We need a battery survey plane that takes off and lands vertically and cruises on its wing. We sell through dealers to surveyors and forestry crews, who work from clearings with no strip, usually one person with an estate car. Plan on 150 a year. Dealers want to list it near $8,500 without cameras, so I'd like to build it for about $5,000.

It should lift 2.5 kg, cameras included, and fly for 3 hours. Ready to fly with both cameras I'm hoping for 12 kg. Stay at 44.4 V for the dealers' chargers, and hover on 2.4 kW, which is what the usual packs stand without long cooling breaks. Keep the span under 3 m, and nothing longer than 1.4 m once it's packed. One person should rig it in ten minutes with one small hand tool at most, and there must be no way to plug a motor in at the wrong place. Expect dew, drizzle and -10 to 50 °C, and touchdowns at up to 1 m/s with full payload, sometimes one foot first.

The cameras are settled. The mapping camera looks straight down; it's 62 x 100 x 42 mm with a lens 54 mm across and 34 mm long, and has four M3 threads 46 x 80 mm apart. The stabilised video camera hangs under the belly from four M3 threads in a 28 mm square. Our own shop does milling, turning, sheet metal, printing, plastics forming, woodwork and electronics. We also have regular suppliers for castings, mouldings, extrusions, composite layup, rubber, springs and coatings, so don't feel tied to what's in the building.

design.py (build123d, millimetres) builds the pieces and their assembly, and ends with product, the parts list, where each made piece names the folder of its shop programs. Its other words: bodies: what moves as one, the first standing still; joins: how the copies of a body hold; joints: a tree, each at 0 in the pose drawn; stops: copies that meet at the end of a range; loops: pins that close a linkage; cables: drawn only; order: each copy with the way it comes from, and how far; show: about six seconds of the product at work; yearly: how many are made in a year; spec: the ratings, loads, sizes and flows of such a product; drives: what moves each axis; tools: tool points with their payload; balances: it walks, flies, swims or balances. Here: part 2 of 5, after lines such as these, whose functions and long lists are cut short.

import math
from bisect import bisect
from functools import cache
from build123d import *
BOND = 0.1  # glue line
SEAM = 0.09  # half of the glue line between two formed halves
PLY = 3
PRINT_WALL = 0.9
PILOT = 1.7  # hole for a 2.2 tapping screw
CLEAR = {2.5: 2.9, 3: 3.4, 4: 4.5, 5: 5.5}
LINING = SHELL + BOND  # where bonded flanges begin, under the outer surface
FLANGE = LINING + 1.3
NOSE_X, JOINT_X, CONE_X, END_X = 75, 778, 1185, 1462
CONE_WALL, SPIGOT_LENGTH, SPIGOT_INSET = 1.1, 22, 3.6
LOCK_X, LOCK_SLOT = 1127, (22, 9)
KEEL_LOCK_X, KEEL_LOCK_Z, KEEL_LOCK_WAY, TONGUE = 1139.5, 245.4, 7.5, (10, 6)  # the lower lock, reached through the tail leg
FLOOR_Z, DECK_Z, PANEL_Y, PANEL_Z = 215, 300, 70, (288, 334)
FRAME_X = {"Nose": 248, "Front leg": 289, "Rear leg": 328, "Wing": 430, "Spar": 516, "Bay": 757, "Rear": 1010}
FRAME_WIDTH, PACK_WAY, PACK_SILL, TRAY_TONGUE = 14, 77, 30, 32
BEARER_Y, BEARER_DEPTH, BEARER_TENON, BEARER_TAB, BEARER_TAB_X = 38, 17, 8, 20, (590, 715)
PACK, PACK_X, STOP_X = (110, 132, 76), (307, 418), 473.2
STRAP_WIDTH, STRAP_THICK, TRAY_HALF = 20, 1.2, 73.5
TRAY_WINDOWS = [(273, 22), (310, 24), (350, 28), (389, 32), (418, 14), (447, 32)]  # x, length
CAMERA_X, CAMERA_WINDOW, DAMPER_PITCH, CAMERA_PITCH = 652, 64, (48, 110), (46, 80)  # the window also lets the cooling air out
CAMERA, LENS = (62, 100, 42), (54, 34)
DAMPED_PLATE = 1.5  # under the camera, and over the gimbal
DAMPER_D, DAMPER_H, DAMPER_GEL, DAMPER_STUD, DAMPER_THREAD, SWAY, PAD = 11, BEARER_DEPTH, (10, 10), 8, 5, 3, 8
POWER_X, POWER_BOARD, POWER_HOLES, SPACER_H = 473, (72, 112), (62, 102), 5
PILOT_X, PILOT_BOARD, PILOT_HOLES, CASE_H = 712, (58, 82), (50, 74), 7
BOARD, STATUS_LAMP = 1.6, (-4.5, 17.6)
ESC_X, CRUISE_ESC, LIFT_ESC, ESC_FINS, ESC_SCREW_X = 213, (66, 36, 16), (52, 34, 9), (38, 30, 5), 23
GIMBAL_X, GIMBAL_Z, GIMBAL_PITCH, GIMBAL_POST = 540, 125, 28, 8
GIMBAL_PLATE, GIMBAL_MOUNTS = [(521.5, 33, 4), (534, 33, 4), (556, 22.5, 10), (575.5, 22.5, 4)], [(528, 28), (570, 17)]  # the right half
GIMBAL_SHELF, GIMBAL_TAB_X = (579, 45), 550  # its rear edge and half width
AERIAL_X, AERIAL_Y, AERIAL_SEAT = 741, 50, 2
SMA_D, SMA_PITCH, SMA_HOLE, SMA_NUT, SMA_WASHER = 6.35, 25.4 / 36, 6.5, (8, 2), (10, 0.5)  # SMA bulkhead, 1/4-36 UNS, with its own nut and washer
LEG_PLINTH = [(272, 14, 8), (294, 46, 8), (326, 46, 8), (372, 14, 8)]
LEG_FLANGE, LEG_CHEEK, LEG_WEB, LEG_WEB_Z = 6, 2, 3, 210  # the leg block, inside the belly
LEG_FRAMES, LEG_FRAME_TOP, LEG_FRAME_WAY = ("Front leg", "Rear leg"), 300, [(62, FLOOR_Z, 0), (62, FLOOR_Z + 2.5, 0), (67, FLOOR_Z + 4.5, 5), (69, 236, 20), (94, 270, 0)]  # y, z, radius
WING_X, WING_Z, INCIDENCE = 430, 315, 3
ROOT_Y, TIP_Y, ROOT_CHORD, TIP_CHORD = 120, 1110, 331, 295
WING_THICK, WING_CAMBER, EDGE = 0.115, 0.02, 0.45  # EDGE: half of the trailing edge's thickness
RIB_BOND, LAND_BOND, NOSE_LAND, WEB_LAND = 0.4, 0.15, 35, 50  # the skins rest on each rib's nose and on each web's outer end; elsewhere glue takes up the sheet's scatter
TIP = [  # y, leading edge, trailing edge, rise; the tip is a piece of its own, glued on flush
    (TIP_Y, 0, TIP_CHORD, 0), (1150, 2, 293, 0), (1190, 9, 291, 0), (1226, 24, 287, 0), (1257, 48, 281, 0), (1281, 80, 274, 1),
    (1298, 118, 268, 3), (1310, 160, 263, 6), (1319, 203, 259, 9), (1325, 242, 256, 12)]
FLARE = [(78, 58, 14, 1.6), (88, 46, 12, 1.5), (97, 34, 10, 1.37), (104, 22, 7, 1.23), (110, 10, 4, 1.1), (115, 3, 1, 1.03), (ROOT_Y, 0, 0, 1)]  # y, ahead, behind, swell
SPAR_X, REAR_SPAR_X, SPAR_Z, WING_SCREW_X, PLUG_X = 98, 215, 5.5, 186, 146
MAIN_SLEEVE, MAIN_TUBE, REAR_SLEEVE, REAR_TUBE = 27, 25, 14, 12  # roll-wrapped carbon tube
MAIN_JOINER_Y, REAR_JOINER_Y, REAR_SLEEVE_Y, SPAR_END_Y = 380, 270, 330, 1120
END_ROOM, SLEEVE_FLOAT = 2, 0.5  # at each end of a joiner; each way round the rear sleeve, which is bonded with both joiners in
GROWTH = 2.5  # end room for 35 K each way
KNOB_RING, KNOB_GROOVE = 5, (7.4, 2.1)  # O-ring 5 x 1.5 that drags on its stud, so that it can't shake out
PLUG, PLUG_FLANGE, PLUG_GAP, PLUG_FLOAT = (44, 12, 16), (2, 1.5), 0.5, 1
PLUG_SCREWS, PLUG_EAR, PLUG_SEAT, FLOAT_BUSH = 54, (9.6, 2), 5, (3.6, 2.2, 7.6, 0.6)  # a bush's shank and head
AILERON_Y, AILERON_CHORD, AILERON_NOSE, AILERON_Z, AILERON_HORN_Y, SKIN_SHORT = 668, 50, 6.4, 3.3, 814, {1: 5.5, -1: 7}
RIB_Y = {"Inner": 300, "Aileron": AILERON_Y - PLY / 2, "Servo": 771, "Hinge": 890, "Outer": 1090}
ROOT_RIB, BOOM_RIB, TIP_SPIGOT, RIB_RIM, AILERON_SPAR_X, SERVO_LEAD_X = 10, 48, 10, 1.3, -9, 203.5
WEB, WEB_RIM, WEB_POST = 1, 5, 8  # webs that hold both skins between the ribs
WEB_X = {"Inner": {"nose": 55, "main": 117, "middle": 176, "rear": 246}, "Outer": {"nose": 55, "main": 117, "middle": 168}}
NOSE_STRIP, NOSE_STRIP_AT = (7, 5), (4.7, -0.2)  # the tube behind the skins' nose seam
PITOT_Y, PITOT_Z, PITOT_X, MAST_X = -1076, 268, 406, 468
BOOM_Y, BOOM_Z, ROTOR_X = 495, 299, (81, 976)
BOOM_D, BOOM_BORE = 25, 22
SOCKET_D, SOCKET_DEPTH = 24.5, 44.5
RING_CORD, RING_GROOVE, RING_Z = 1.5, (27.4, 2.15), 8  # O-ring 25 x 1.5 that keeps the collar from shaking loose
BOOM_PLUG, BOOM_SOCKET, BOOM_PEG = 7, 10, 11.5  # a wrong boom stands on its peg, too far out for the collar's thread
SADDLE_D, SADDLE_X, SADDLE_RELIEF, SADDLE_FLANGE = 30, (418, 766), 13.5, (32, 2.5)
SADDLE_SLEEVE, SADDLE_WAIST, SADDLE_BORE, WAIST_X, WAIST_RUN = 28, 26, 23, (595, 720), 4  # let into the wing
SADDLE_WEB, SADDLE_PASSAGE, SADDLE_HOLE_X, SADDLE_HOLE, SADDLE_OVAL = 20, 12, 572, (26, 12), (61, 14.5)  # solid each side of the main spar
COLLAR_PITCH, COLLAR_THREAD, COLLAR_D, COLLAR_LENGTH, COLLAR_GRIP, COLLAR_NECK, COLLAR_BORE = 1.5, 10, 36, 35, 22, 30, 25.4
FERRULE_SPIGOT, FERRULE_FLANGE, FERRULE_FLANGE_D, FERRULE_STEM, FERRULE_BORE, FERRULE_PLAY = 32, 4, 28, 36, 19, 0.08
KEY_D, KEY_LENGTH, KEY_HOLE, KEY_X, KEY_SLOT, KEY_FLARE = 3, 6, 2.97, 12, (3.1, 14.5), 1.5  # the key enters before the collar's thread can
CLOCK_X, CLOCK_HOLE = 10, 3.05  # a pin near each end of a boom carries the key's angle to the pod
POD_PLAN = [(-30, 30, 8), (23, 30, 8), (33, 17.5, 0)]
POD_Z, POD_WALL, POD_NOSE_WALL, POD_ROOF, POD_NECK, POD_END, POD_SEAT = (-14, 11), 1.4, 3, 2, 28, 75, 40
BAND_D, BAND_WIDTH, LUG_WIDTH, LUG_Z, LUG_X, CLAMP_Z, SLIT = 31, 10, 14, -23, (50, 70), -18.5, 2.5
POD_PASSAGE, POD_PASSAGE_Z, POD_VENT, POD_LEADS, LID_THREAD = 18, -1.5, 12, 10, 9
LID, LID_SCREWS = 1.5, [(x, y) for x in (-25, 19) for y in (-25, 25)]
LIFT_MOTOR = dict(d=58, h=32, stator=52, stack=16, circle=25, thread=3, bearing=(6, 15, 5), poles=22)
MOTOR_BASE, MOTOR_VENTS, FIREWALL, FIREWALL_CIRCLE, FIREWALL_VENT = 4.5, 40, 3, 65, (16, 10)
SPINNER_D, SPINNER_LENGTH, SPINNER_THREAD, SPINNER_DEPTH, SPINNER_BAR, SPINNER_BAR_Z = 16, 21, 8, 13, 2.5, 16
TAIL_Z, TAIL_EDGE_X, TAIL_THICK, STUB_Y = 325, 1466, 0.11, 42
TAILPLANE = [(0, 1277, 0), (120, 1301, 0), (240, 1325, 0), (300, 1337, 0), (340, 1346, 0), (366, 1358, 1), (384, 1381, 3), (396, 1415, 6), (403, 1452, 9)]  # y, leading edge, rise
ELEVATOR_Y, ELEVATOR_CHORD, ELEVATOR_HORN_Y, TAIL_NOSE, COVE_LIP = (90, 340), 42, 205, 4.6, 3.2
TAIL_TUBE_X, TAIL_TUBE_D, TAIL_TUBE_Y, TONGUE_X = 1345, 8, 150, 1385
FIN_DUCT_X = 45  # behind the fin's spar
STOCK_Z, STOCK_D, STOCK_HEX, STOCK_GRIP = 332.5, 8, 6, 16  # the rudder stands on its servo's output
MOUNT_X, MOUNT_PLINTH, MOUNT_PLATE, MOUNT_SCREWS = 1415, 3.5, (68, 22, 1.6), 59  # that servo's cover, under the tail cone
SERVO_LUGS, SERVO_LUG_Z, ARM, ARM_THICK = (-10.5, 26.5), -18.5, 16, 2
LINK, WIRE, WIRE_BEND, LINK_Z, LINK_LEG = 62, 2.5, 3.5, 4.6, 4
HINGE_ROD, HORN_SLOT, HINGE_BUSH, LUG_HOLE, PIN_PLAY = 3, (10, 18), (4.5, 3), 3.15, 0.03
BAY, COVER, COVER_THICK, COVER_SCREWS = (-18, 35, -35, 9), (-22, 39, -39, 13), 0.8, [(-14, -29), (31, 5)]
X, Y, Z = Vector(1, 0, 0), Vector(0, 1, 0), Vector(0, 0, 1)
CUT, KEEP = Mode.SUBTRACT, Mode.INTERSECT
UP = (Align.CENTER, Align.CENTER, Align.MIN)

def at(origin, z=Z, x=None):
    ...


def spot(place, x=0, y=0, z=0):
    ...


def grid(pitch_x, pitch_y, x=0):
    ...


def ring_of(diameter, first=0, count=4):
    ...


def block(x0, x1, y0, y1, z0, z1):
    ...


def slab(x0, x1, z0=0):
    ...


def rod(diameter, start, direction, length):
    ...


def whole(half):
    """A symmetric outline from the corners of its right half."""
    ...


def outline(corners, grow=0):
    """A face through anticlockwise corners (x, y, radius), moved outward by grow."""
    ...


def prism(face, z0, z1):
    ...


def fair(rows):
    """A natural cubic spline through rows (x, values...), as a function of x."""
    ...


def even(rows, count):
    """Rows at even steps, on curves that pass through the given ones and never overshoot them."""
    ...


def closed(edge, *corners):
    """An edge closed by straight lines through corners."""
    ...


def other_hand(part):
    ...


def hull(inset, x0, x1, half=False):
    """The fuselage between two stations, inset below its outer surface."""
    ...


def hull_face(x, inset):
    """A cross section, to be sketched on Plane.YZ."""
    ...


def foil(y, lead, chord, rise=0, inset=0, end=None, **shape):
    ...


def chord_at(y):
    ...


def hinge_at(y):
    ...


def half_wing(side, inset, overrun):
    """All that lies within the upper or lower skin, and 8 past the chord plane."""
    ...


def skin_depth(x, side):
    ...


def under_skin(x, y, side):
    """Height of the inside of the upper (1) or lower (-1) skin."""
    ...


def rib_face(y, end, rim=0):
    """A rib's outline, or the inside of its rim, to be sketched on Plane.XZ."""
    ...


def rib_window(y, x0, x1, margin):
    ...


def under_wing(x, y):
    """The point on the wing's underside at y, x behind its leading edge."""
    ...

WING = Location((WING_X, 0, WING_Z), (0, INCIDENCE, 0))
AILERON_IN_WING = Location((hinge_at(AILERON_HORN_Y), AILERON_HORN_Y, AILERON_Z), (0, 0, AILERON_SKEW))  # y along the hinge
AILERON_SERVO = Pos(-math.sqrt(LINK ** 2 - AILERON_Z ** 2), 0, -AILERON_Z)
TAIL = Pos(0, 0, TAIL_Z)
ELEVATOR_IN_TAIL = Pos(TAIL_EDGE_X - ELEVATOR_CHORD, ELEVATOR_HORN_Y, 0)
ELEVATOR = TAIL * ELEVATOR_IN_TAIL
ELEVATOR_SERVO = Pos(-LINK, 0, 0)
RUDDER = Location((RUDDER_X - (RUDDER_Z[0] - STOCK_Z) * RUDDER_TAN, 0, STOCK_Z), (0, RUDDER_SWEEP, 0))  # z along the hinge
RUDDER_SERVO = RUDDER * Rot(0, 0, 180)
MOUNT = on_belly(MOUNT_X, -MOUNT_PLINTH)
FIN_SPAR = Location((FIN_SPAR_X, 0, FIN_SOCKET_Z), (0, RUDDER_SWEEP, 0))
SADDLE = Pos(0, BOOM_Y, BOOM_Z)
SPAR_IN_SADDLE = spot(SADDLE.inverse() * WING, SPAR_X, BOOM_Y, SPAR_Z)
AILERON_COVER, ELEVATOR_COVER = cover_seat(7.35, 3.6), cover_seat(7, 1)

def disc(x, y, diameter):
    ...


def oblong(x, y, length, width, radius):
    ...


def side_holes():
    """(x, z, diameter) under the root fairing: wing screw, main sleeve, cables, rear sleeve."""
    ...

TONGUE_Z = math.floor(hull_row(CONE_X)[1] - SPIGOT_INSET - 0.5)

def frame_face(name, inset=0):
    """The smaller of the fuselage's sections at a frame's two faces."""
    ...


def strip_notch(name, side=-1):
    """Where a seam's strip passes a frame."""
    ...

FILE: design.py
def open_frame(name, top, sill=0):
    with BuildPart() as frame:
        with BuildSketch(Plane.YZ):
            add(frame_face(name))
            with BuildSketch(mode=Mode.PRIVATE) as window:
                if name == "Spar":
                    add(oblong(0, FLOOR_Z + 100, 2 * PACK_WAY, 200, 3))
                else:
                    add(frame_face(name, FRAME_WIDTH))
                    add(oblong(0, FLOOR_Z + sill + 100, 300, 200, 0), mode=KEEP)
            add(window.sketch, mode=CUT)
            add(oblong(0, top + 100, 300, 200, 0), mode=CUT)
            with Locations((-18, FLOOR_Z - 12), (18, FLOOR_Z - 12)):
                SlotOverall(22, 9, mode=CUT)
            if name != "Bay":
                add(strip_notch(name), mode=CUT)
            if name == "Spar":
                add([oblong(y, 255, 12, 44, 5) for y in (-89, 89)], mode=CUT)
            if sill:  # the sill stops the packs, and the tray's tongue passes under it
                add(oblong(0, FLOOR_Z + (PLY + BOND) / 2, 2 * TRAY_TONGUE + 0.4, PLY + BOND, 0), mode=CUT)
                add([oblong(y, FLOOR_Z + sill / 2, 50, 12, 5) for y in (-40, 40)], mode=CUT)
            else:
                with Locations((-BEARER_Y, FLOOR_Z), (BEARER_Y, FLOOR_Z)):
                    Rectangle(PLY + 2 * BOND, 2 * BEARER_TENON, mode=CUT)
        extrude(amount=PLY)
    return frame.part


def make_nose_frame():
    return open_frame("Nose", 300, PACK_SILL)


def leg_frame(name):
    """Runs from the leg block up both flanks, round the front pack; the packs' tray is halved into it.

    A touchdown on one foot at 1 m/s (260 N) takes the plywood to 29 MPa, the shell to 15 and the block to 9.
    """
    with BuildSketch() as window:
        add(outline([*LEG_FRAME_WAY, (LEG_FRAME_WAY[-1][0], 400, 0), (-LEG_FRAME_WAY[-1][0], 400, 0), *((-y, z, r) for y, z, r in LEG_FRAME_WAY[::-1])]))
    with BuildSketch() as relief:
        add(oblong(0, FLOOR_Z - 30, 2 * (LEG_PLINTH[1][1] + LEG_FLANGE), 40, 0))
        add(frame_face(name, FLANGE - LINING + BOND), mode=CUT)
    with BuildPart() as frame:
        with BuildSketch(Plane.YZ):
            add(frame_face(name))
            add([window.sketch, relief.sketch, oblong(0, LEG_FRAME_TOP + 100, 300, 200, 0)], mode=CUT)
        extrude(amount=PLY)
    return frame.part


def make_front_leg_frame():
    return leg_frame("Front leg")


def make_rear_leg_frame():
    return leg_frame("Rear leg")


def make_spar_frame():
    return open_frame("Spar", 285)


def make_bay_frame():
    return open_frame("Bay", PANEL_Z[1] - 2)


def make_wing_frame():
    with BuildPart() as frame:
        with BuildSketch(Plane.YZ):
            add(frame_face("Wing"))
            add(oblong(0, 404, 300, 100, 0), mode=CUT)
            add(oblong(0, (FLOOR_Z + DECK_Z - 2) / 2, 2 * PACK_WAY, DECK_Z - 2 - FLOOR_Z, 3), mode=CUT)
            add(oblong(0, 325, 116, 38, 10), mode=CUT)  # battery and nose leads
            with Locations((-90, 275), (90, 275)):
                SlotOverall(50, 12, rotation=90, mode=CUT)
            with Locations((-24, FLOOR_Z - 15), (24, FLOOR_Z - 15)):
                SlotOverall(36, 14, mode=CUT)
            add(strip_notch("Wing"), mode=CUT)
        extrude(amount=PLY)
    return frame.part


def make_rear_frame():
    with BuildPart() as frame:
        with BuildSketch(Plane.YZ):
            add(frame_face("Rear"))
            add([frame_face("Rear", FRAME_WIDTH), strip_notch("Rear"), strip_notch("Rear", 1)], mode=CUT)
        extrude(amount=PLY)
    return frame.part


TRAY_SPLIT = FRAME_X["Spar"] + PLY / 2


def make_battery_tray():
    with BuildPart() as tray:
        with BuildSketch():
            add(outline(whole([(178, 26, 5), (253, TRAY_TONGUE, 2), (256, 62, 5), (285, TRAY_HALF, 10), (TRAY_SPLIT - BOND, TRAY_HALF, 1)])))
            with Locations(*[(x, side * (PACK[1] / 2 + 1)) for x in PACK_X for side in (1, -1)]):
                RectangleRounded(STRAP_WIDTH + 2, 3.2, 1, mode=CUT)
            add([oblong(x, y, length, 50, 6) for x, length in TRAY_WINDOWS for y in (-31, 31)], mode=CUT)
            with Locations(*[(FRAME_X[name] + PLY / 2, side * TRAY_HALF) for name in LEG_FRAMES for side in (1, -1)]):
                Rectangle(PLY + 2 * BOND, 2 * (TRAY_HALF - LEG_FRAME_WAY[0][0] + BOND), mode=CUT)
            with Locations((497, -34), (497, 34)):
                RectangleRounded(24, 50, 8, mode=CUT)
            with Locations((STOP_X + PLY / 2, -30), (STOP_X + PLY / 2, 30)):
                Rectangle(PLY + 0.2, 20.2, mode=CUT)
        extrude(amount=PLY)
    return tray.part


def make_battery_stop():
    with BuildPart() as stop:
        with BuildSketch(Plane.YZ):
            add(outline([(-55, 0), (55, 0), (45, 24, 5), (-45, 24, 5)]))
            with Locations((-30, 0), (30, 0)):
                Rectangle(20, 2 * PLY)
            add(oblong(0, 12, 36, 12, 4), mode=CUT)
        extrude(amount=PLY)
    return stop.part


def make_payload_tray():
    end = FRAME_X["Bay"]
    with BuildPart() as tray:
        with BuildSketch():
            add(outline(whole([(TRAY_SPLIT + BOND, 70, 1), (640, 70, 50), (end - BOND, 62, 2), (end - BOND, 28, 0), (end + PLY, 28, 1)])))
            with Locations((CAMERA_X, 0)):
                Circle(CAMERA_WINDOW / 2 + 1, mode=CUT)
            with Locations(*grid(*DAMPER_PITCH, CAMERA_X)):
                Circle(CLEAR[3] / 2, mode=CUT)
            with Locations((AERIAL_X, AERIAL_Y), (AERIAL_X, -AERIAL_Y)):
                Circle(SMA_HOLE / 2, mode=CUT)
            add(outline(whole([(FRAME_X["Spar"], GIMBAL_PLATE[0][1], 0), *GIMBAL_PLATE[1:]]), SWAY), mode=CUT)  # the gimbal's plate rides in this
            add([oblong(x, 0, length, 48, 8) for x, length in ((599, 22), (720, 42))], mode=CUT)
            add([oblong(x, y, length, 14, 4) for x, length in ((536, 24), (CAMERA_X, 28), (706, 36)) for y in (-52, 52)], mode=CUT)
            with Locations(*[(x, side * BEARER_Y) for x in BEARER_TAB_X for side in (1, -1)]):
                Rectangle(BEARER_TAB + 2 * BOND, PLY + 2 * BOND, mode=CUT)
        extrude(amount=PLY)
    return tray.part


@cache
def make_tray_bearer():
    """Stands on edge under the payload's tray, tenoned into both frames."""
    x0, x1 = FRAME_X["Spar"], FRAME_X["Bay"] + PLY
    with BuildPart() as bearer:
        with BuildSketch(Plane.XZ):
            add(oblong((x0 + x1) / 2, -BEARER_DEPTH / 2, x1 - x0 - 2 * (PLY + BOND), BEARER_DEPTH, 0))
            add(oblong((x0 + x1) / 2, -BEARER_TENON / 2, x1 - x0, BEARER_TENON, 0))
            with Locations(*[(x, 0) for x in BEARER_TAB_X]):
                Rectangle(BEARER_TAB, 2 * PLY - 0.4)
            with Locations((GIMBAL_TAB_X, -BEARER_DEPTH)):
                Rectangle(2 * BEARER_TAB, 2 * PLY)
        extrude(amount=PLY / 2, both=True)
    return bearer.part


def gimbal_mounts():
    return [(x, side * y) for x, y in GIMBAL_MOUNTS for side in (1, -1)]


def make_gimbal_shelf():
    """Hangs on the bearers' lower tabs, and carries the gimbal's dampers round its posts."""
    x0, (x1, half), gap = FRAME_X["Spar"] + PLY + BOND, GIMBAL_SHELF, GIMBAL_PITCH / 2 + GIMBAL_POST / 2 + SWAY
    with BuildPart() as plate:
        with BuildSketch():
            add(outline(whole([(GIMBAL_X + gap, gap, 5), (x0, gap, 1), (x0, half, 1), (x1, half, 3)])))
            with Locations(*gimbal_mounts()):
                Circle(CLEAR[3] / 2, mode=CUT)
            with Locations((GIMBAL_TAB_X, BEARER_Y), (GIMBAL_TAB_X, -BEARER_Y)):
                Rectangle(2 * (BEARER_TAB + BOND), PLY + 2 * BOND, mode=CUT)
        extrude(amount=PLY)
    return plate.part


def make_gimbal_plate():
    with BuildPart() as plate:
        with BuildSketch():
            add(outline(whole(GIMBAL_PLATE)))
            with Locations(*gimbal_mounts(), *grid(GIMBAL_PITCH, GIMBAL_PITCH, GIMBAL_X)):
                Circle(CLEAR[3] / 2, mode=CUT)
            add([oblong(GIMBAL_X, 0, 26, 16, 5), oblong(GIMBAL_MOUNTS[1][0] - 5, 0, 12, 18, 4)], mode=CUT)  # the leads pass the first
        extrude(amount=DAMPED_PLATE)
    return plate.part


SHELF_X = {"Power": (FRAME_X["Wing"] + PLY + BOND, 512), "Avionics": (682, FRAME_X["Bay"] - BOND)}
TAB = 40


def shelf(name):
    x0, x1 = SHELF_X[name]
    with BuildPart() as plate:
        with BuildSketch():
            add(oblong((x0 + x1) / 2, 0, x1 - x0, 2 * (PANEL_Y - BOND), 1))
            with Locations(((x0 + x1) / 2, 0)):
                Rectangle(TAB, 2 * (PANEL_Y + PLY))
                RectangleRounded(54, 86 if name == "Power" else 56, 8, mode=CUT)
            if name == "Power":
                with Locations(*grid(*POWER_HOLES, POWER_X)):
                    Circle(CLEAR[3] / 2, mode=CUT)
        extrude(amount=PLY)
    return plate.part


def make_power_shelf():
    return shelf("Power")


def make_avionics_shelf():
    return shelf("Avionics")


@cache
def make_side_panel():
    x0, x1, (z0, z1) = SHELF_X["Power"][0], SHELF_X["Avionics"][1], PANEL_Z
    screw, main, cables, rear = side_holes()
    with BuildPart() as panel:
        with BuildSketch(Plane.XZ):
            add(oblong((x0 + x1) / 2, (z0 + z1) / 2, x1 - x0, z1 - z0, 1))
            for x, z, d in (main, rear, (*screw[:2], CLEAR[5])):
                add(disc(x, z, d), mode=CUT)
            with Locations(*[(sum(span) / 2, DECK_Z + PLY / 2) for span in SHELF_X.values()]):
                Rectangle(TAB + 0.2, PLY + 0.2, mode=CUT)
            with Locations(cables[:2]):
                RectangleRounded(PLUG[0], 28, 8, mode=CUT)
            with Locations((455, 318), (485, 318), (678, 318), (708, 318), (738, 318)):
                RectangleRounded(22, 18, 4, mode=CUT)
        extrude(amount=PLY / 2, both=True)
    return panel.part


def make_camera_plate():
    with BuildPart() as plate:
        with BuildSketch():
            RectangleRounded(DAMPER_PITCH[0] + 20, DAMPER_PITCH[1] + 10, 5)
            Circle(LENS[0] / 2 + 1, mode=CUT)
            with GridLocations(0, 92, 1, 2):
                RectangleRounded(32, 18, 4, mode=CUT)
            with Locations(*grid(*DAMPER_PITCH), *grid(*CAMERA_PITCH)):
                Circle(CLEAR[3] / 2, mode=CUT)
        extrude(amount=DAMPED_PLATE)
    return plate.part


def make_power_board():
    with BuildPart() as board:
        with BuildSketch():
            Rectangle(*POWER_BOARD)
            with Locations(*grid(*POWER_HOLES)):
                Circle(1.6, mode=CUT)
        extrude(amount=BOARD)
    return board.part


def make_autopilot_board():
    with BuildPart() as board:
        with BuildSketch():
            Rectangle(*PILOT_BOARD)
            with Locations(*grid(*PILOT_HOLES)):
                Circle(1.35, mode=CUT)
        extrude(amount=BOARD)
    return board.part


def make_autopilot_case():
    with BuildPart() as case:
        with BuildSketch():
            RectangleRounded(PILOT_BOARD[0] + 4, PILOT_BOARD[1] + 4, 2)
        extrude(amount=CASE_H + BOARD)
        with BuildSketch(Plane.XY.offset(1.4)):
            Rectangle(PILOT_BOARD[0] + 0.8, PILOT_BOARD[1] + 0.8)
        extrude(amount=CASE_H + BOARD, mode=CUT)
        with Locations(*grid(*PILOT_HOLES)):
            Cylinder(2.8, CASE_H, align=UP)
        with Locations(*[(x, y, CASE_H) for x, y in grid(*PILOT_HOLES)]):
            Hole(PILOT / 2, 5.8)
    return case.part


def make_autopilot_cover():
    """Shades the barometer and the gyroscopes; the plugs stand free along its sides."""
    with BuildPart() as cover:
        with BuildSketch():
            add(outline(whole([(-17, 17, 1), (-12, 22, 1), (12, 22, 1), (17, 17, 1)])))
        extrude(amount=12)
        chamfer(cover.edges().group_by(Axis.Z)[-1], 0.6)
        with BuildSketch():
            add(outline(whole([(-17, 17, 2), (-12, 22, 2), (12, 22, 2), (17, 17, 2)]), -1.2))
        extrude(amount=10.6, mode=CUT)
        with Locations((*STATUS_LAMP, 12)):
            Hole(1.5, 2)  # status lamp and static pressure
    return cover.part


# ---------------------------------------------------------------- wing

def aileron_cutout(side):
    y0, y1 = AILERON_Y, TIP_Y + 10
    return outline([(hinge_at(y0) - SKIN_SHORT[side], y0, 2), (ROOT_CHORD, y0), (ROOT_CHORD, y1), (hinge_at(y1) - SKIN_SHORT[side], y1)])


def bay_plan(plan, grow, radius):
    x0, x1, y0, y1 = plan
    return outline([(x0, y0, radius), (x1, y0, radius), (x1, y1, radius), (x0, y1, radius)], grow)


def skin_openings(side, pitot=False):
    """What is routed out of a right skin, seen from above."""
    if side > 0:
        return [aileron_cutout(side), Face(Wire(Edge.make_ellipse(*SADDLE_OVAL, Plane((chord_at(BOOM_Y), BOOM_Y, 0)))))]
    seat = AILERON_IN_WING * AILERON_SERVO
    return [aileron_cutout(side), bay_plan(BAY, 1.8, 2).moved(Pos(0, 0, -seat.position.Z) * seat), *[disc(MAST_X - WING_X, -PITOT_Y, 9)] * pitot]


# The boom's saddle lies between the two skins of the underside
SKIN_Y = {"upper": (ROOT_Y, TIP_Y), "inner": (ROOT_Y, BOOM_Y - SADDLE_OVAL[1]), "lower": (BOOM_Y + SADDLE_OVAL[1], TIP_Y)}


def wing_skin(name, pitot=False):
    side, (y0, y1) = 1 if name == "upper" else -1, SKIN_Y[name]
    z0, z1 = sorted((side * SEAM, side * 50))
    with BuildPart() as skin:
        add(half_wing(side, 0, 1))
        add(block(-5, 400, y0 + BOND, y1 - BOND, z0, z1), mode=KEEP)
        add(half_wing(side, skin_depth, 2), mode=CUT)
        if name != "inner":
            add([prism(face, -50, 50) for face in skin_openings(side, pitot)], mode=CUT)
    return skin.part


@cache
def make_right_upper_skin():
    return wing_skin("upper")


def make_right_lower_skin():
    return wing_skin("lower")


@cache
def make_right_inner_skin():
    return wing_skin("inner")


def make_left_upper_skin():
    return other_hand(make_right_upper_skin())


def make_left_lower_skin():
    return other_hand(wing_skin("lower", pitot=True))


def make_left_inner_skin():
    return other_hand(make_right_inner_skin())


# Each web's ends (x, y). Webs and ribs are halved into each other, which spaces the ribs and keeps them from turning on the spar
BAY_Y = {"Inner": (ROOT_Y + ROOT_RIB + BOND, BOOM_Y - BOOM_RIB / 2 - BOND), "Outer": (BOOM_Y + BOOM_RIB / 2 + BOND, TIP_Y - TIP_SPIGOT - BOND)}
WEBS = {f"{bay} {name} web": [(x, y) for y in BAY_Y[bay]] for bay, webs in WEB_X.items() for name, x in webs.items()}
WEBS["Aileron spar"] = [(hinge_at(y) + AILERON_SPAR_X, y) for y in BAY_Y["Outer"]]


def web_place(name):
    """x runs out along the web, from its inner end."""
    start, end = (Vector(*point) for point in WEBS[name])
    return at(start, Z, end - start)


def crossings(name):
    """{rib: (x, z)} where a web and a rib are halved together."""
    (x0, y0), (x1, y1) = WEBS[name]
    places = {rib: x0 + (x1 - x0) * (y - y0) / (y1 - y0) for rib, y in RIB_Y.items() if y0 < y < y1}
    return {rib: (x, sum(under_skin(x, RIB_Y[rib], side) for side in (1, -1)) / 2) for rib, x in places.items()}


def web_windows(name):
    """(y, length) of the openings between the ribs."""
    ends = sorted([y for _, y in WEBS[name]] + [RIB_Y[rib] for rib in crossings(name)])
    bays = [(a + WEB_POST / 2, b - a - WEB_POST, round((b - a) / 45)) for a, b in zip(ends, ends[1:])]
    return [(start + length * (k + 0.5) / count, length / count - WEB_POST) for start, length, count in bays for k in range(count)]


@cache
def wing_web(name):
    place, ((_, y0), (_, y1)) = web_place(name), WEBS[name]
    stretch = math.dist(*WEBS[name]) / (y1 - y0)

    def edge(y, side):
        faces = [spot(place, (y - y0) * stretch, across) for across in (-WEB / 2, WEB / 2)]
        bond = BOND if y >= y1 - WEB_LAND else RIB_BOND
        if name == "Aileron spar":  # the lower skin's free edge lies on it all along, the upper skin inboard of the aileron
            bond = BOND if side < 0 else LAND_BOND if y < AILERON_Y else RIB_BOND
        return (y - y0) * stretch, side * (min(side * under_skin(p.X, p.Y, side) for p in faces) - bond)
    stations = [*(y0 + (y1 - y0) * k / 4 for k in range(4)), y1 - WEB_LAND - 5, y1 - WEB_LAND, y1]
    with BuildPart() as web:
        with BuildSketch(Plane.XZ):
            add(outline([edge(y, -1) for y in stations] + [edge(y, 1) for y in stations[::-1]]))
            for y, length in web_windows(name) * (name != "Aileron spar"):
                (u, low), (_, high) = edge(y, -1), edge(y, 1)
                add(oblong(u, (low + high) / 2, length, round(high - low) - 2 * WEB_RIM, 2), mode=CUT)
            add([oblong((RIB_Y[rib] - y0) * stretch, z - 20, PLY + 0.25, 40, 0) for rib, (_, z) in crossings(name).items()], mode=CUT)
        extrude(amount=WEB / 2, both=True)
    return web.part


def make_inner_nose_web():
    return wing_web("Inner nose web")


def make_inner_main_web():
    return wing_web("Inner main web")


def make_inner_middle_web():
    return wing_web("Inner middle web")


def make_inner_rear_web():
    return wing_web("Inner rear web")


def make_outer_nose_web():
    return wing_web("Outer nose web")


def make_outer_main_web():
    return wing_web("Outer main web")


def make_outer_middle_web():
    return wing_web("Outer middle web")


def make_aileron_spar():
    return wing_web("Aileron spar")


def rear_sleeve_hole():
    return oblong(REAR_SPAR_X, SPAR_Z, REAR_SLEEVE + 2 * (BOND + SLEEVE_FLOAT), REAR_SLEEVE + 2 * BOND, REAR_SLEEVE / 2 + BOND - 0.01)


@cache
def flat_rib(name):
    y = RIB_Y[name]
    outer, hinge, (nose_x, nose_z) = y + PLY / 2, hinge_at(y), NOSE_STRIP_AT
    end = chord_at(outer) - 32 if name in ("Inner", "Aileron") else hinge + AILERON_SPAR_X + 2
    webs = WEB_X["Inner" if name == "Inner" else "Outer"]
    windows = [(22, webs["nose"] - 6), (webs["nose"] + 6, 80), (webs["main"] + 6, webs["middle"] - 6), *[(webs["middle"] + 6, 215)] * (name not in ("Inner", "Servo"))]
    with BuildPart() as rib:
        with BuildSketch(Plane.XZ):
            add(rib_face(outer, end))
            if name in ("Hinge", "Outer"):
                with Locations((hinge - 3, AILERON_Z)):
                    SlotCenterToCenter(6, 9)  # lug for the aileron's hinge rod
            if name not in ("Inner", "Servo"):
                add(disc(hinge, AILERON_Z, LUG_HOLE), mode=CUT)
            if name == "Servo":
                add(disc(SERVO_LEAD_X, 1, 6), mode=CUT)
            if name == "Inner":
                add(rear_sleeve_hole(), mode=CUT)
            add([disc(SPAR_X, SPAR_Z, (MAIN_SLEEVE if name == "Inner" else MAIN_TUBE) + 2 * BOND), disc(nose_x, nose_z, NOSE_STRIP[0] + 2 * BOND), oblong(0, 0, 2 * nose_x + 2, 30, 0)], mode=CUT)
            add([rib_window(y, x0, x1, 6) for x0, x1 in windows], mode=CUT)
            add([oblong(x, z + 20, WEB + 0.35, 40, 0) for web in WEBS for rib_name, (x, z) in crossings(web).items() if rib_name == name], mode=CUT)
        extrude(amount=PLY / 2, both=True)
    return rib.part


def make_inner_rib():
    return flat_rib("Inner")


def make_aileron_rib():
    return flat_rib("Aileron")


def make_servo_rib():
    return flat_rib("Servo")


def make_hinge_rib():
    return flat_rib("Hinge")


def make_outer_rib():
    return flat_rib("Outer")


def plug_face(x, z, grow=0):
    """The section of the wing's connector."""
    return oblong(x, z, PLUG[0] + 2 * grow, PLUG[2] + 2 * grow, 3 + grow)


def ear_face(x, z, grow=0):
    """The flange of its socket."""
    width = PLUG_EAR[0] + 2 * grow
    return oblong(x, z, PLUG_SCREWS + width, width, width / 2 - 0.1)


@cache
def make_root_rib():
    """Solid between the two sleeves, where it hands the wing's torque to the joiners."""
    y, (nose, *_, rear) = ROOT_Y + ROOT_RIB, WEB_X["Inner"].values()  # each web ends on a post
    with BuildPart() as rib:
        with BuildSketch(Plane.XZ):
            add(rib_face(y, chord_at(y) - 26))
            add([disc(SPAR_X, SPAR_Z, MAIN_SLEEVE + 2 * BOND), rear_sleeve_hole(), disc(WING_SCREW_X, SPAR_Z, 6)], mode=CUT)
            add(plug_face(PLUG_X, SPAR_Z, BOND), mode=CUT)
            add([rib_window(y, x0, x1, 2.6) for x0, x1 in ((9, 30), (32, nose - 2), (nose + 2, 81), (226, rear - 2), (rear + 2, 280))], mode=CUT)
        extrude(amount=ROOT_RIB / 2, both=True)
        with BuildSketch(Plane.XZ.offset(ROOT_RIB / 2), Plane.XZ.offset(-ROOT_RIB / 2)):  # the plug's shoulder, on each face, for either wing
            add(plug_face(PLUG_X, SPAR_Z, PLUG_FLANGE[0] + BOND))
        extrude(amount=PLUG_FLANGE[1], both=True, mode=CUT)
    return rib.part


BOOM_RIB_PLACE = WING * Pos(0, BOOM_Y, 0)


@cache
def make_boom_rib():
    """A cradle in which the saddle is bonded along the whole chord."""
    y, saddle = BOOM_Y + BOOM_RIB / 2, BOOM_RIB_PLACE.inverse() * SADDLE
    spars = (SPAR_X, MAIN_TUBE + 2 * BOND), (REAR_SPAR_X, REAR_TUBE + 2 * BOND)
    with BuildPart() as room:
        with BuildSketch(Plane.XZ):
            add(rib_face(y, chord_at(y) - 62, RIB_RIM))
            add([disc(x, SPAR_Z, d + 4) for x, d in spars], mode=CUT)
            add([oblong(x, 0, 2 * RIB_RIM, 80, 0) for x in (*(x for x, _ in spars), WEB_X["Outer"]["nose"], WEB_X["Inner"]["middle"])], mode=CUT)
            add(oblong(0, 0, 24, 80, 0), mode=CUT)
        extrude(amount=BOOM_RIB / 2, both=True)
        add(saddle * rod(SADDLE_SLEEVE + 2 * (BOND + RIB_RIM), (SADDLE_X[0], 0, 0), X, SADDLE_X[1] - SADDLE_X[0]), mode=CUT)
    with BuildPart() as rib:
        with BuildSketch(Plane.XZ):
            add(rib_face(y, chord_at(y) - 28))
            add([disc(x, SPAR_Z, d) for x, d in spars], mode=CUT)
        extrude(amount=BOOM_RIB / 2, both=True)
        add(room.part, mode=CUT)
        add(saddle * turned_saddle(BOND), mode=CUT)
        add(saddle * prism(oblong(SADDLE_HOLE_X, 0, SADDLE_HOLE[0] + 4, SADDLE_HOLE[1] + 6, 4), 0, 17), mode=CUT)  # leads to the booms
    return rib.part


@cache
def make_right_root_fairing():
    root, play = WING * at((0, ROOT_Y, 0), -Y, X), PLUG_FLOAT + BOND  # z runs inboard
    screws = [(PLUG_X + side * PLUG_SCREWS / 2, SPAR_Z, 0) for side in (1, -1)]

    def flare(inset):
        rows = [(y, ahead, ROOT_CHORD + ahead + behind, swell) for y, ahead, behind, swell in FLARE]
        return WING * Solid.make_loft([
            foil(y, -ahead, chord, 0, inset, chord - 22 * bool(inset), thick=WING_THICK * swell * ROOT_CHORD / chord) for y, ahead, chord, swell in rows])
    with BuildPart() as room:
        add(flare(1.3))
        add(block(300, 900, 0, ROOT_Y - 2.5, 200, 400), mode=KEEP)
        add([WING * rod(d + 4, (x, 60, SPAR_Z), Y, 70) for x, d in ((SPAR_X, MAIN_SLEEVE), (REAR_SPAR_X, REAR_SLEEVE))], mode=CUT)
        add([root * prism(face(PLUG_X, SPAR_Z, play + 1.5), 0, PLUG_SEAT + 2) for face in (plug_face, ear_face)], mode=CUT)
        add([root * rod(6, point, Z, 13.5) for point in screws], mode=CUT)
    with BuildPart() as fairing:
        add(flare(0))
        add(room.part, mode=CUT)
        add(hull(-BOND, 380, 790), mode=CUT)
        with BuildSketch(Plane(WING * at((0, ROOT_Y - 1, 0), -Y, X))):
            add(disc(WING_SCREW_X, SPAR_Z, 13))
        extrude(amount=ROOT_Y - 1 - PANEL_Y - PLY)
        with BuildSketch(Plane(root)):
            add([disc(x, SPAR_Z, d) for x, d in ((WING_SCREW_X, CLEAR[5]), (SPAR_X, MAIN_SLEEVE + 2 * BOND), (REAR_SPAR_X, REAR_SLEEVE + 2 * BOND))])
            add(plug_face(PLUG_X, SPAR_Z, play))
        extrude(amount=60, mode=CUT)
        add(root * prism(ear_face(PLUG_X, SPAR_Z, play), 0, PLUG_SEAT), mode=CUT)  # the socket floats on this seat
        add([root * rod(PILOT, point, Z, 12.5) for point in screws], mode=CUT)
        add(WING * rod(KNOB_GROOVE[0], (WING_SCREW_X, PANEL_Y + PLY, SPAR_Z), Y, KNOB_GROOVE[1]), mode=CUT)
    return fairing.part


def make_left_root_fairing():
    return other_hand(make_right_root_fairing())


@cache
def make_right_wing_tip():
    spigot, end, rows = TIP_SPIGOT, hinge_at(TIP_Y) + AILERON_SPAR_X - 2, even(TIP, 22)
    with BuildPart() as room:
        add(Solid.make_loft([foil(y - PRINT_WALL, lead, trail - lead, rise, PRINT_WALL, trail - lead - 16) for y, lead, trail, rise in rows[:15]]))
        add([block(-5, 400, y0, y1, -40, 40) for y0, y1 in ((TIP_Y - 2, TIP_Y + 1.1), (1204.4, 1205.6))], mode=CUT)  # end wall and rib
        add(rod(MAIN_TUBE + 3, (SPAR_X, TIP_Y, SPAR_Z), Y, SPAR_END_Y - TIP_Y + 2), mode=CUT)
    with BuildPart() as tip:
        add(Solid.make_loft([foil(y, lead, trail - lead, rise) for y, lead, trail, rise in rows]))
        add(room.part, mode=CUT)
        with BuildSketch(Plane.XZ.offset(-TIP_Y)):
            add(rib_face(TIP_Y, end))
        extrude(amount=spigot)
        with BuildSketch(Plane.XZ.offset(spigot - TIP_Y)):
            add([rib_window(TIP_Y, x0, x1, 2.4) for x0, x1 in ((9, 30), (32, 56), (60, 82), (118, 162), (166, 228))])
        extrude(amount=-spigot - 3, mode=CUT)
        add(rod(MAIN_TUBE + 2 * BOND, (SPAR_X, TIP_Y - 20, SPAR_Z), Y, SPAR_END_Y - TIP_Y + 20 + GROWTH), mode=CUT)
        add([rod(14, (x, 1200, SPAR_Z), Y, 10) for x in (70, 110, 150, 190)], mode=CUT)
    return tip.part


def make_left_wing_tip():
    return other_hand(make_right_wing_tip())


def teardrop(nose, chord, drop, inset=0):
    """The section of a control surface about its hinge, to be sketched on Plane.XZ."""
    radius, end = nose - inset, chord - 14 * bool(inset)
    tail = [Vector(end, -drop * end / chord + side * (EDGE + (nose - EDGE) * (1 - end / chord) - inset)) for side in (1, -1)]
    turns = [math.atan2(p.Y, p.X) + side * math.acos(radius / p.length) for p, side in zip(tail, (1, -1))]
    upper, lower = (Vector(math.cos(t), math.sin(t)) * radius for t in turns)
    return Face(closed(Edge.make_three_point_arc(upper, (-radius, 0), lower), tail[1], tail[0]))


def control_surface(nose, chord, drop, y0, y1, ribs, horn=True):
    """A hollow surface along y, from y0 to y1; ribs: (y, thickness)."""
    walls = sorted([(y0, 8), (y1, 8), *ribs, *[(0, 7)] * horn])
    with BuildPart() as surface:
        with BuildSketch(Plane.XZ.offset(-y0)):
            add(teardrop(nose, chord, drop))
        extrude(amount=y0 - y1)
        for (a, thick_a), (b, thick_b) in zip(walls, walls[1:]):
            if b - a < thick_a + thick_b:
                continue
            with BuildSketch(Plane.XZ.offset(-a - thick_a / 2)):
                add(teardrop(nose, chord, drop, PRINT_WALL))
            extrude(amount=a - b + (thick_a + thick_b) / 2, mode=CUT)
        add(rod(4.1, (6.4, y0 - 1, -drop / 8), Y, y1 - y0 + 2), mode=CUT)  # lets the powder out
        if horn:
            add(rod(HINGE_ROD + 0.3, (0, y0 - 1, 0), Y, y1 - y0 + 2), mode=CUT)
            with Locations(at((0, y0, 0), -Y), at((0, y1, 0), Y)):
                Hole((HINGE_BUSH[0] + BOND) / 2, HINGE_BUSH[1])
            add(block(HORN_SLOT[0] - BOND, HORN_SLOT[1] + BOND, -ARM_THICK / 2 - BOND, ARM_THICK / 2 + BOND, -10, 10), mode=CUT)
    return surface.part


AILERON_ENDS = AILERON_Y - AILERON_HORN_Y + 0.7, TIP_Y - AILERON_HORN_Y - 2.4
ELEVATOR_ENDS = ELEVATOR_Y[0] - ELEVATOR_HORN_Y + 0.5, ELEVATOR_Y[1] - ELEVATOR_HORN_Y - 0.5
SLANT = Rot(0, 45, 0) * Rot(90, 0, 0)  # an aileron is longer than the printer's room, and stands in it corner to corner

@cache
def aileron():
    lugs = [RIB_Y[name] - AILERON_HORN_Y for name in ("Hinge", "Outer")]
    with BuildPart() as part:
        add(control_surface(AILERON_NOSE, AILERON_CHORD, AILERON_Z, *AILERON_ENDS, [(-75, 1), (lugs[0], 9), (175, 1), (lugs[1], 9)]))
        add([block(-10, 6, y - 2.2, y + 2.4, -10, 10) for y in lugs], mode=CUT)
    return part.part


def make_right_aileron():
    with BuildPart() as part:
        add(aileron().transform_shape(Matrix(SLANT.wrapped.Transformation())))
    return part.part


def make_left_aileron():
    return other_hand(make_right_aileron())


@cache
def make_control_horn():
    (x0, x1), top = HORN_SLOT, 5.4
    with BuildPart() as horn:
        with BuildSketch(Plane.XZ):
            add(outline([(x0, top, 1), (x0, -7.5, 2), (-6.5, -ARM + 1.5, 3), (0.5, -ARM - 5.5, 3), (x1, -8, 3), (x1, top, 1)]))
            add(disc(0, -ARM, WIRE + PIN_PLAY), mode=CUT)  # reamed
        extrude(amount=ARM_THICK / 2, both=True)
    return horn.part


def servo_room(seat):
    """The pocket round a servo, about its axis, less the posts for its lugs and for the cover."""
    with BuildPart() as room:
        add(prism(bay_plan(BAY, 0, 2), -15, 5.3))
        add([block(x - 3 - 6 * (x < 0), x + 3 + 6 * (x > 0), SERVO_LUG_Z - 4, SERVO_LUG_Z + 4, 1, 6) for x in SERVO_LUGS], mode=CUT)
        add([block(x - 3 - 3 * (x < 0), x + 3 + 3 * (x > 0), y - 3 - 5 * (y < 0), y + 3 + 3 * (y > 0), -16, 6) for x, y in COVER_SCREWS], mode=CUT)
        add([rod(PILOT, (x, SERVO_LUG_Z, 0), Z, 5.8) for x in SERVO_LUGS])
        add(seat * prism(bay_plan(COVER, 0.3, 3), -12, 0))
        add([seat * rod(PILOT, (x, y, -1), Z, 7.5) for x, y in COVER_SCREWS])
        add(rod(6, (8, BAY[2] + 1, 0), -Y, 12))  # the lead's way
    return room.part


@cache
def make_right_servo_box():
    seat, rib = AILERON_IN_WING * AILERON_SERVO, RIB_Y["Servo"] + PLY / 2 + BOND
    with BuildPart() as box:
        add(seat * prism(bay_plan(BAY, 1.4, 2), -10, 7))
        add([block(x, x + 16, rib, rib + 5, -2, 7) for x in (178, 212)])  # feet on the servo rib
        add(seat * servo_room(AILERON_COVER), mode=CUT)
    return box.part


def make_left_servo_box():
    return other_hand(make_right_servo_box())


@cache
def make_servo_cover():
    with BuildPart() as cover:
        with BuildSketch():
            add(bay_plan(COVER, 0, 3))
            RectangleRounded(18, 4.5, 1.5, mode=CUT)
            with Locations(*COVER_SCREWS):
                Circle(1.25, mode=CUT)
        extrude(amount=COVER_THICK / 2, both=True)
    return cover.part


LINK_LINE = [(0, 0, -LINK_LEG), (0, 0, LINK_Z), (LINK, 0, LINK_Z), (LINK, 0, -LINK_LEG)]


@cache
def make_servo_link():
    with BuildPart() as link:
        with BuildLine():
            path = FilletPolyline(*LINK_LINE, radius=WIRE_BEND)
        with BuildSketch(Plane(LINK_LINE[0])):
            Circle(WIRE / 2)
        sweep(path=path)
    return link.part


def make_pitot_mast():
    top = under_wing(MAST_X - WING_X, PITOT_Y)
    with BuildPart() as mast:
        with BuildSketch(Plane.XY.offset(PITOT_Z)):
            with Locations((MAST_X + 4, PITOT_Y)):
                Ellipse(19, 5.5)
        extrude(amount=top.Z + 6 - PITOT_Z)
        add(WING * foil_slab(PITOT_Y, 10, -BOND), mode=CUT)
        add(rod(14, (MAST_X - 17, PITOT_Y, PITOT_Z), X, 42))
        add(rod(8.4, (top.X, PITOT_Y, top.Z - 3), Z, 7))
        add(rod(10.1, (MAST_X - 18, PITOT_Y, PITOT_Z), X, 34), mode=CUT)
        add(rod(5, (top.X, PITOT_Y, PITOT_Z), Z, 50), mode=CUT)
    return mast.part


def foil_slab(y, half, inset):
    """The wing between y - half and y + half."""
    return Solid.make_loft([foil(y + step, 0, chord_at(abs(y + step)), inset=inset) for step in (-half, half)], ruled=True)


# ---------------------------------------------------------------- booms

DRILL_POINT = math.tan(math.radians(31))  # of a 118 degree drill
SADDLE_FLOORS = round(SPAR_IN_SADDLE.X) - SADDLE_WEB, round(SPAR_IN_SADDLE.X) + SADDLE_WEB

SOCKET_SCREW_X = SADDLE_X[0] + SOCKET_DEPTH - BOOM_SOCKET / 2, SADDLE_X[1] - SOCKET_DEPTH + BOOM_SOCKET / 2


def saddle_profile():
    """(x, diameter) of the outside: a thread at each end, and a flange behind the trailing edge."""
    (x0, x1), (w0, w1), (flange, width) = SADDLE_X, WAIST_X, SADDLE_FLANGE
    thread, relief = COLLAR_THREAD + 1, x1 - SADDLE_RELIEF
    return [(x0, SADDLE_D - 2), (x0 + 1, SADDLE_D), (x0 + thread, SADDLE_D), (x0 + thread, SADDLE_SLEEVE),
            (w0, SADDLE_SLEEVE), (w0 + WAIST_RUN, SADDLE_WAIST), (w1 - WAIST_RUN, SADDLE_WAIST), (w1, SADDLE_SLEEVE),
            (relief - width, SADDLE_SLEEVE), (relief - width, flange), (relief, flange), (relief, SADDLE_SLEEVE),
            (x1 - thread, SADDLE_SLEEVE), (x1 - thread, SADDLE_D), (x1 - 1, SADDLE_D), (x1, SADDLE_D - 2)]


def turned_saddle(grow=0):
    with BuildPart() as blank:
        with BuildSketch():
            Polygon((SADDLE_X[1], 0), *((x, d / 2 + grow) for x, d in saddle_profile()[::-1]), (SADDLE_X[0], 0), align=None)
        revolve(axis=Axis.X)
    return blank.part


def key_slot():
    """Half of a key's slot, about the saddle's end: corners (along, across, radius)."""
    half = KEY_SLOT[0] / 2
    return [(-2, half + KEY_FLARE, 0), (0, half + KEY_FLARE, 0), (2 * KEY_FLARE, half, 0), (KEY_SLOT[1], half, half - 0.05)]


@cache
def make_boom_saddle():
    """A whole tube from boom to boom; it is solid where the main spar crosses it."""
    (x0, x1), (front, rear), bore = SADDLE_X, SADDLE_FLOORS, SADDLE_BORE / 2
    point = (SADDLE_BORE - SADDLE_PASSAGE) / 2 * DRILL_POINT
    with BuildPart() as saddle:
        add(turned_saddle())
        with BuildSketch():
            Polygon((x0, 0), (x1, 0), (x1, bore), (rear, bore), (rear - point, SADDLE_PASSAGE / 2), (front + point, SADDLE_PASSAGE / 2), (front, bore), (x0, bore), align=None)
        revolve(axis=Axis.X, mode=CUT)
        with Locations(at((x0, 0, 0), -X), at((x1, 0, 0), X)):
            CounterSinkHole(SOCKET_D / 2, SOCKET_D / 2 + 0.4, SOCKET_DEPTH, 90)
        add(rod(MAIN_TUBE + 2 * BOND, SPAR_IN_SADDLE - Y * SADDLE_D, Y, 2 * SADDLE_D), mode=CUT)
        with BuildSketch(Plane.XY.offset(6)):
            with Locations((x0, 0), Location((x1, 0), 180)):
                add(outline(whole(key_slot())))
            with Locations((SADDLE_HOLE_X, 0)):
                SlotOverall(*SADDLE_HOLE)  # the leads' way in
        extrude(amount=12, mode=CUT)
        with Locations(*[at((x, 0, -SADDLE_SLEEVE / 2), -Z) for x in SOCKET_SCREW_X]):
            Hole(1.25, 3)  # for the sockets' screws
    return saddle.part


def ferrule_profile():
    """(radius, z) of the outside; z runs from the saddle's end out along the boom."""
    spigot, flange, stem, end = (SOCKET_D - FERRULE_PLAY) / 2, FERRULE_FLANGE_D / 2, (BOOM_BORE - BOND) / 2, FERRULE_FLANGE + FERRULE_STEM
    return [(spigot - 0.8, -FERRULE_SPIGOT), (spigot, 0.8 - FERRULE_SPIGOT), (spigot, 0), (flange, 0), (flange, FERRULE_FLANGE),
            (stem, FERRULE_FLANGE), (stem, end - 0.8), (stem - 0.8, end)]


def turned(profile):
    with BuildPart() as part:
        with BuildSketch(Plane.XZ):
            Polygon(*profile, align=None)
        revolve(axis=Axis.Z)
    return part.part


@cache
def make_boom_ferrule():
    profile = ferrule_profile()
    with BuildPart() as ferrule:
        add(turned([(FERRULE_BORE / 2, profile[0][1]), *profile, (FERRULE_BORE / 2, profile[-1][1])]))
        with Locations(at((SOCKET_D / 2, 0, -KEY_X), X), at((0, BOOM_BORE / 2, FERRULE_FLANGE + CLOCK_X), Y)):
            Hole(KEY_HOLE / 2, 6)
    return ferrule.part


@cache
def boom_tube(length):
    with BuildPart() as boom:
        add(tube(BOOM_D, BOOM_BORE, length))
        with Locations(*[at((0, BOOM_D / 2, z), Y) for z in (CLOCK_X, length - CLOCK_X)]):
            Hole(CLOCK_HOLE / 2, 4)  # both in one jig, on the side that bending doesn't strain
    return boom.part


def collar_profile():
    """(radius, z) of the outside, z as for the ferrule."""
    big, neck, z0 = COLLAR_D / 2, COLLAR_NECK / 2, -COLLAR_THREAD
    return [(big - 1, z0), (big, z0 + 1), (big, z0 + COLLAR_GRIP - 1), (neck, z0 + COLLAR_GRIP + 2), (neck, z0 + COLLAR_LENGTH - 0.6), (neck - 0.6, z0 + COLLAR_LENGTH)]


@cache
def make_boom_collar():
    profile, relief = collar_profile(), SADDLE_D / 2 + 0.3
    with BuildPart() as collar:
        add(turned([(SADDLE_D / 2, profile[0][1]), *profile, (COLLAR_BORE / 2, profile[-1][1]), (COLLAR_BORE / 2, FERRULE_FLANGE),
                    (relief, FERRULE_FLANGE), (relief, 0), (SADDLE_D / 2, 0)]))
        with Locations((0, 0, RING_Z)):
            Cylinder(RING_GROOVE[0] / 2, RING_GROOVE[1], mode=CUT)
    return collar.part


def pod_pocket():
    """The controller's room, with a post at each screw of the lid."""
    with BuildSketch() as pocket:
        add(outline(whole(POD_PLAN), -POD_WALL))
        add(oblong(POD_PLAN[-1][0], 0, 2 * POD_NOSE_WALL, 100, 0), mode=CUT)
        with Locations(*[(x, y + math.copysign(3, y)) for x, y in LID_SCREWS]):
            SlotCenterToCenter(6, 6.5, rotation=90, mode=CUT)
        offset(amount=-3.5)
        offset(amount=3.5)
    return pocket.sketch


def pod_neck():
    """The section of the clamp's two bands, to be sketched on Plane.YZ."""
    with BuildSketch() as neck:
        Circle(BAND_D / 2)
        add(oblong(0, LUG_Z / 2, LUG_WIDTH, -LUG_Z, 0))
        fillet([v for v in neck.vertices() if LUG_Z + 1 < v.Y < -5], 5.5)
    return neck.sketch


@cache
def make_motor_pod():
    (z0, z1), nose = POD_Z, POD_PLAN[-1][0]
    with BuildPart() as pod:
        with BuildSketch(Plane.XY.offset(z0)):
            add(outline(whole(POD_PLAN)))
        extrude(amount=z1 - z0)
        add(rod(POD_NECK, (nose, 0, 0), X, POD_END - nose))
        with BuildSketch(*[Plane.YZ.offset(x) for x in LUG_X]):
            add(pod_neck())
        extrude(amount=BAND_WIDTH / 2, both=True)
        with BuildSketch(Plane.XY.offset(z0)):
            add(pod_pocket())
        extrude(amount=z1 - z0 - POD_ROOF, mode=CUT)
        with Locations(at((POD_SEAT + CLOCK_X, BAND_D / 2, 0), Y)):
            Hole(KEY_HOLE / 2, 6)
        with Locations(at((POD_END, 0, 0), X)):
            CounterSinkHole(BOOM_D / 2, BOOM_D / 2 + 0.5, POD_END - POD_SEAT, 90)
        with Locations(at((POD_END, 0, POD_PASSAGE_Z), X)):
            Hole(POD_PASSAGE / 2, POD_END - nose + 6)  # the leads' way
        with BuildSketch(Plane.XY.offset(LUG_Z)):
            with Locations((POD_END, 0)):
                SlotOverall(2 * (POD_END - POD_SEAT - 1), SLIT)
        extrude(amount=-LUG_Z - BOOM_D / 2 + 1, mode=CUT)
        for x in LUG_X:
            add([rod(CLEAR[3], (x, 0, CLAMP_Z), Y, 10), rod(3, (x, 0, CLAMP_Z), -Y, 10)], mode=CUT)
        with Locations((0, 0, z1)):
            Hole(POD_VENT / 2, POD_ROOF)
            with Locations(*ring_of(LIFT_MOTOR["circle"])):
                Hole(CLEAR[3] / 2, POD_ROOF)
            with Locations(ring_of(MOTOR_VENTS, 45)[0]):
                Hole(POD_LEADS / 2, POD_ROOF)  # the motor's leads
        with Locations(*[at((x, y, z0), -Z) for x, y in LID_SCREWS]):
            Hole(1.25, LID_THREAD)
    return pod.part


@cache
def make_pod_lid():
    with BuildPart() as lid:
        with BuildSketch():
            add(outline(whole(POD_PLAN)))
            with Locations(*LID_SCREWS, *ring_of(2 * ESC_SCREW_X, 0, 2)):
                Circle(CLEAR[2.5] / 2, mode=CUT)
            RectangleRounded(ESC_FINS[0] + 0.6, ESC_FINS[1] + 0.6, 1, mode=CUT)  # the controller's fins stand out into the rotor's wash
            with Locations((0, 22), (0, -22)):
                SlotOverall(20, 3, mode=CUT)  # drain and vent
        extrude(amount=-LID)
    return lid.part


def spinner_profile():
    radius = SPINNER_D / 2
    return [(radius, 0), (radius, 5), (radius - 2, 14), (1, SPINNER_LENGTH)]


def make_spinner_nut():
    with BuildPart() as nut:
        add(turned([(0, 0), *spinner_profile(), (0, SPINNER_LENGTH)]))
        with Locations(at((0, 0, 0), -Z)):
            Hole(SPINNER_THREAD / 2, SPINNER_DEPTH)
        add(rod(SPINNER_BAR, (-10, 0, SPINNER_BAR_Z), X, 20), mode=CUT)  # for a tommy bar
    return nut.part


# ---------------------------------------------------------------- tail

tail_row = fair(TAILPLANE[:5])
TAIL_FOIL, UPRIGHT = dict(thick=TAIL_THICK, camber=0), Rot(90, 0, 0)
COVE_WALL = TAIL_NOSE + 1.6


def tail_foil(y, lead, rise=0, inset=0):
    end = TAIL_EDGE_X - ELEVATOR_CHORD - COVE_WALL - lead if inset else None
    return foil(y, lead, TAIL_EDGE_X - lead, rise, inset, end, **TAIL_FOIL)


def cove(y0, y1):
    """The room that a control surface takes, about its hinge along y."""
    with BuildPart() as room:
        add(block(-COVE_LIP, 90, y0, y1, -20, 20))
        add(rod(2 * TAIL_NOSE + 1, (0, y0, 0), Y, y1 - y0))
    return room.part


def lock_inserts():
    return [Pos(LOCK_X, 0, TONGUE_Z), at((KEEL_LOCK_X, 0, KEEL_LOCK_Z), -Z, X)]


def mount_screws(z=0):
    return [MOUNT * Pos(x, y, z) for x, y in ring_of(MOUNT_SCREWS, 0, 2)]


def make_tail_cone():
    span, stub = (CONE_X, END_X), [(y, tail_row(abs(y))[0]) for y in (-STUB_Y + BOND, STUB_Y - BOND)]
    with BuildPart() as room:
        add(hull(CONE_WALL, *span))
        add(slab(CONE_X + 3, END_X - 8), mode=KEEP)
        add(TAIL * Solid.make_loft([tail_foil(y, lead + 0.5, 0, CONE_WALL) for y, lead in ((1.6 - STUB_Y, stub[0][1]), (STUB_Y - 1.6, stub[0][1]))], ruled=True))
        add([rod(TAIL_TUBE_D + 2.2, (TAIL_TUBE_X, -50, TAIL_Z), Y, 100), FIN_SPAR * rod(TAIL_TUBE_D + 4, (0, 0, -1.2), Z, 30),
             FIN_SPAR * block(-0.8, 0.8, -40, 40, -1, 30)], mode=CUT)  # sockets, and a web across the fin's
        add([place * rod(6.5, (0, 0, 0), -Z, 9.5) for place in mount_screws()], mode=CUT)
    with BuildPart() as cone:
        add(hull(0, *span))
        add(slab(CONE_X + BOND, END_X), mode=KEEP)
        add(TAIL * Solid.make_loft([tail_foil(y, lead) for y, lead in stub], ruled=True))
        add(MOUNT * prism(oblong(0, 0, *MOUNT_PLATE[:2], 5), -11, 0))
        add(room.part, mode=CUT)
        with BuildSketch(Plane.YZ.offset(CONE_X + 1)):
            add(hull_face(CONE_X, SPIGOT_INSET))
        extrude(amount=-SPIGOT_LENGTH - 1)
        with BuildSketch(Plane.YZ.offset(CONE_X + 4)):
            add(hull_face(CONE_X, SPIGOT_INSET + 1.4))
        extrude(amount=-SPIGOT_LENGTH - 5, mode=CUT)
        for x, z in ((LOCK_X - 11, TONGUE_Z - TONGUE[1]), (KEEL_LOCK_X - 6, KEEL_LOCK_Z)):
            add(block(x, CONE_X - 5, -TONGUE[0] / 2, TONGUE[0] / 2, z, z + TONGUE[1]))
        add(block(TONGUE_X - 7, TONGUE_X + 7, STUB_Y - 1, STUB_Y + 14, TAIL_Z - 3, TAIL_Z + 3))
        add(block(TONGUE_X - 7, TONGUE_X + 7, -STUB_Y - 14, 1 - STUB_Y, TAIL_Z - 3, TAIL_Z + 3))
        add(RUDDER_SERVO * block(SERVO_LUGS[0] - 3.5, SERVO_LUGS[1] + 3.5, -7.8, 7.8, -70, SERVO_LUG_Z), mode=CUT)  # the rudder's servo goes in here
        add([rod(TAIL_TUBE_D + 2 * BOND, (TAIL_TUBE_X, -50, TAIL_Z), Y, 100), FIN_SPAR * rod(TAIL_TUBE_D + 2 * BOND, (0, 0, 0), Z, 30),
             RUDDER * rod(STOCK_D + 0.6, (0, 0, -5), Z, 20), rod(6, (TAIL_LEAD_X, -50, TAIL_Z), Y, 100), FIN_SPAR * rod(6, (FIN_DUCT_X, 0, 8), Z, 25)], mode=CUT)
        with Locations(*lock_inserts()):
            Hole(2, TONGUE[1])
        with Locations(*mount_screws()):
            Hole(PILOT / 2, 8.7)
        with Locations(*[at((TONGUE_X, side * (STUB_Y + 8), TAIL_Z - 3), -Z) for side in (1, -1)]):
            Hole(PILOT / 2, 6)
    return cone.part


TAIL_LEAD_X, TAIL_SCREW_Z = 1364, -5


@cache
def make_right_tailplane():
    rows = even([(STUB_Y, tail_row(STUB_Y)[0], 0), *TAILPLANE[1:]], 24)
    servo, (y0, y1) = ELEVATOR_IN_TAIL * ELEVATOR_SERVO, ELEVATOR_Y
    with BuildPart() as room:
        add(Solid.make_loft([tail_foil(y - PRINT_WALL, lead, rise, PRINT_WALL) for y, lead, rise in rows[:-3]]))
        add([block(1200, 1500, y - 0.5, y + 0.5, -20, 20) for y in (TAIL_TUBE_Y - 4, 280)], mode=CUT)
        add(block(1200, 1500, 0, STUB_Y + 1.5, -20, 20), mode=CUT)
        add([rod(TAIL_TUBE_D + 2.4, (TAIL_TUBE_X, 0, 0), Y, TAIL_TUBE_Y + 2), block(TONGUE_X - 9, TONGUE_X + 9, 0, STUB_Y + 16, -20, 20),
             servo * prism(bay_plan(COVER, 1.3, 3), -20, 20)], mode=CUT)
    with BuildPart() as plane:
        add(Solid.make_loft([tail_foil(*row) for row in rows]))
        add(room.part, mode=CUT)
        add(ELEVATOR_IN_TAIL * cove(y0 - ELEVATOR_HORN_Y, y1 - ELEVATOR_HORN_Y), mode=CUT)
        add(servo * servo_room(ELEVATOR_COVER), mode=CUT)
        add([rod(TAIL_TUBE_D + 2 * BOND, (TAIL_TUBE_X, 0, 0), Y, TAIL_TUBE_Y + 0.3), rod(HINGE_ROD + 2 * BOND, (ELEVATOR.position.X, 0, 0), Y, y1 + 12),
             block(TONGUE_X - 7.2, TONGUE_X + 7.2, 0, STUB_Y + 14.3, -3.15, 3.15), rod(6, (TAIL_LEAD_X, 0, 0), Y, TAIL_TUBE_Y),
             rod(6, (1385, ELEVATOR_HORN_Y + 5, 0), Y, 80)], mode=CUT)
        add([rod(9, (x, y - 2, 0), Y, 4) for x, y in ((1310, STUB_Y + 1), (1328, STUB_Y + 1), (1325, TAIL_TUBE_Y - 4), (1385, TAIL_TUBE_Y - 4), (1362, 280))], mode=CUT)  # let the powder out
        with Locations(at((TONGUE_X, STUB_Y + 8, TAIL_SCREW_Z), -Z)):
            Cylinder(2.4, 5, align=UP, mode=CUT)
            Hole(1.25, 3)
    return plane.part


def make_left_tailplane():
    return other_hand(make_right_tailplane())


@cache
def make_right_elevator():
    return control_surface(TAIL_NOSE, ELEVATOR_CHORD, 0, *ELEVATOR_ENDS, [(-58, 1), (66, 1)])


def make_left_elevator():
    return other_hand(make_right_elevator())
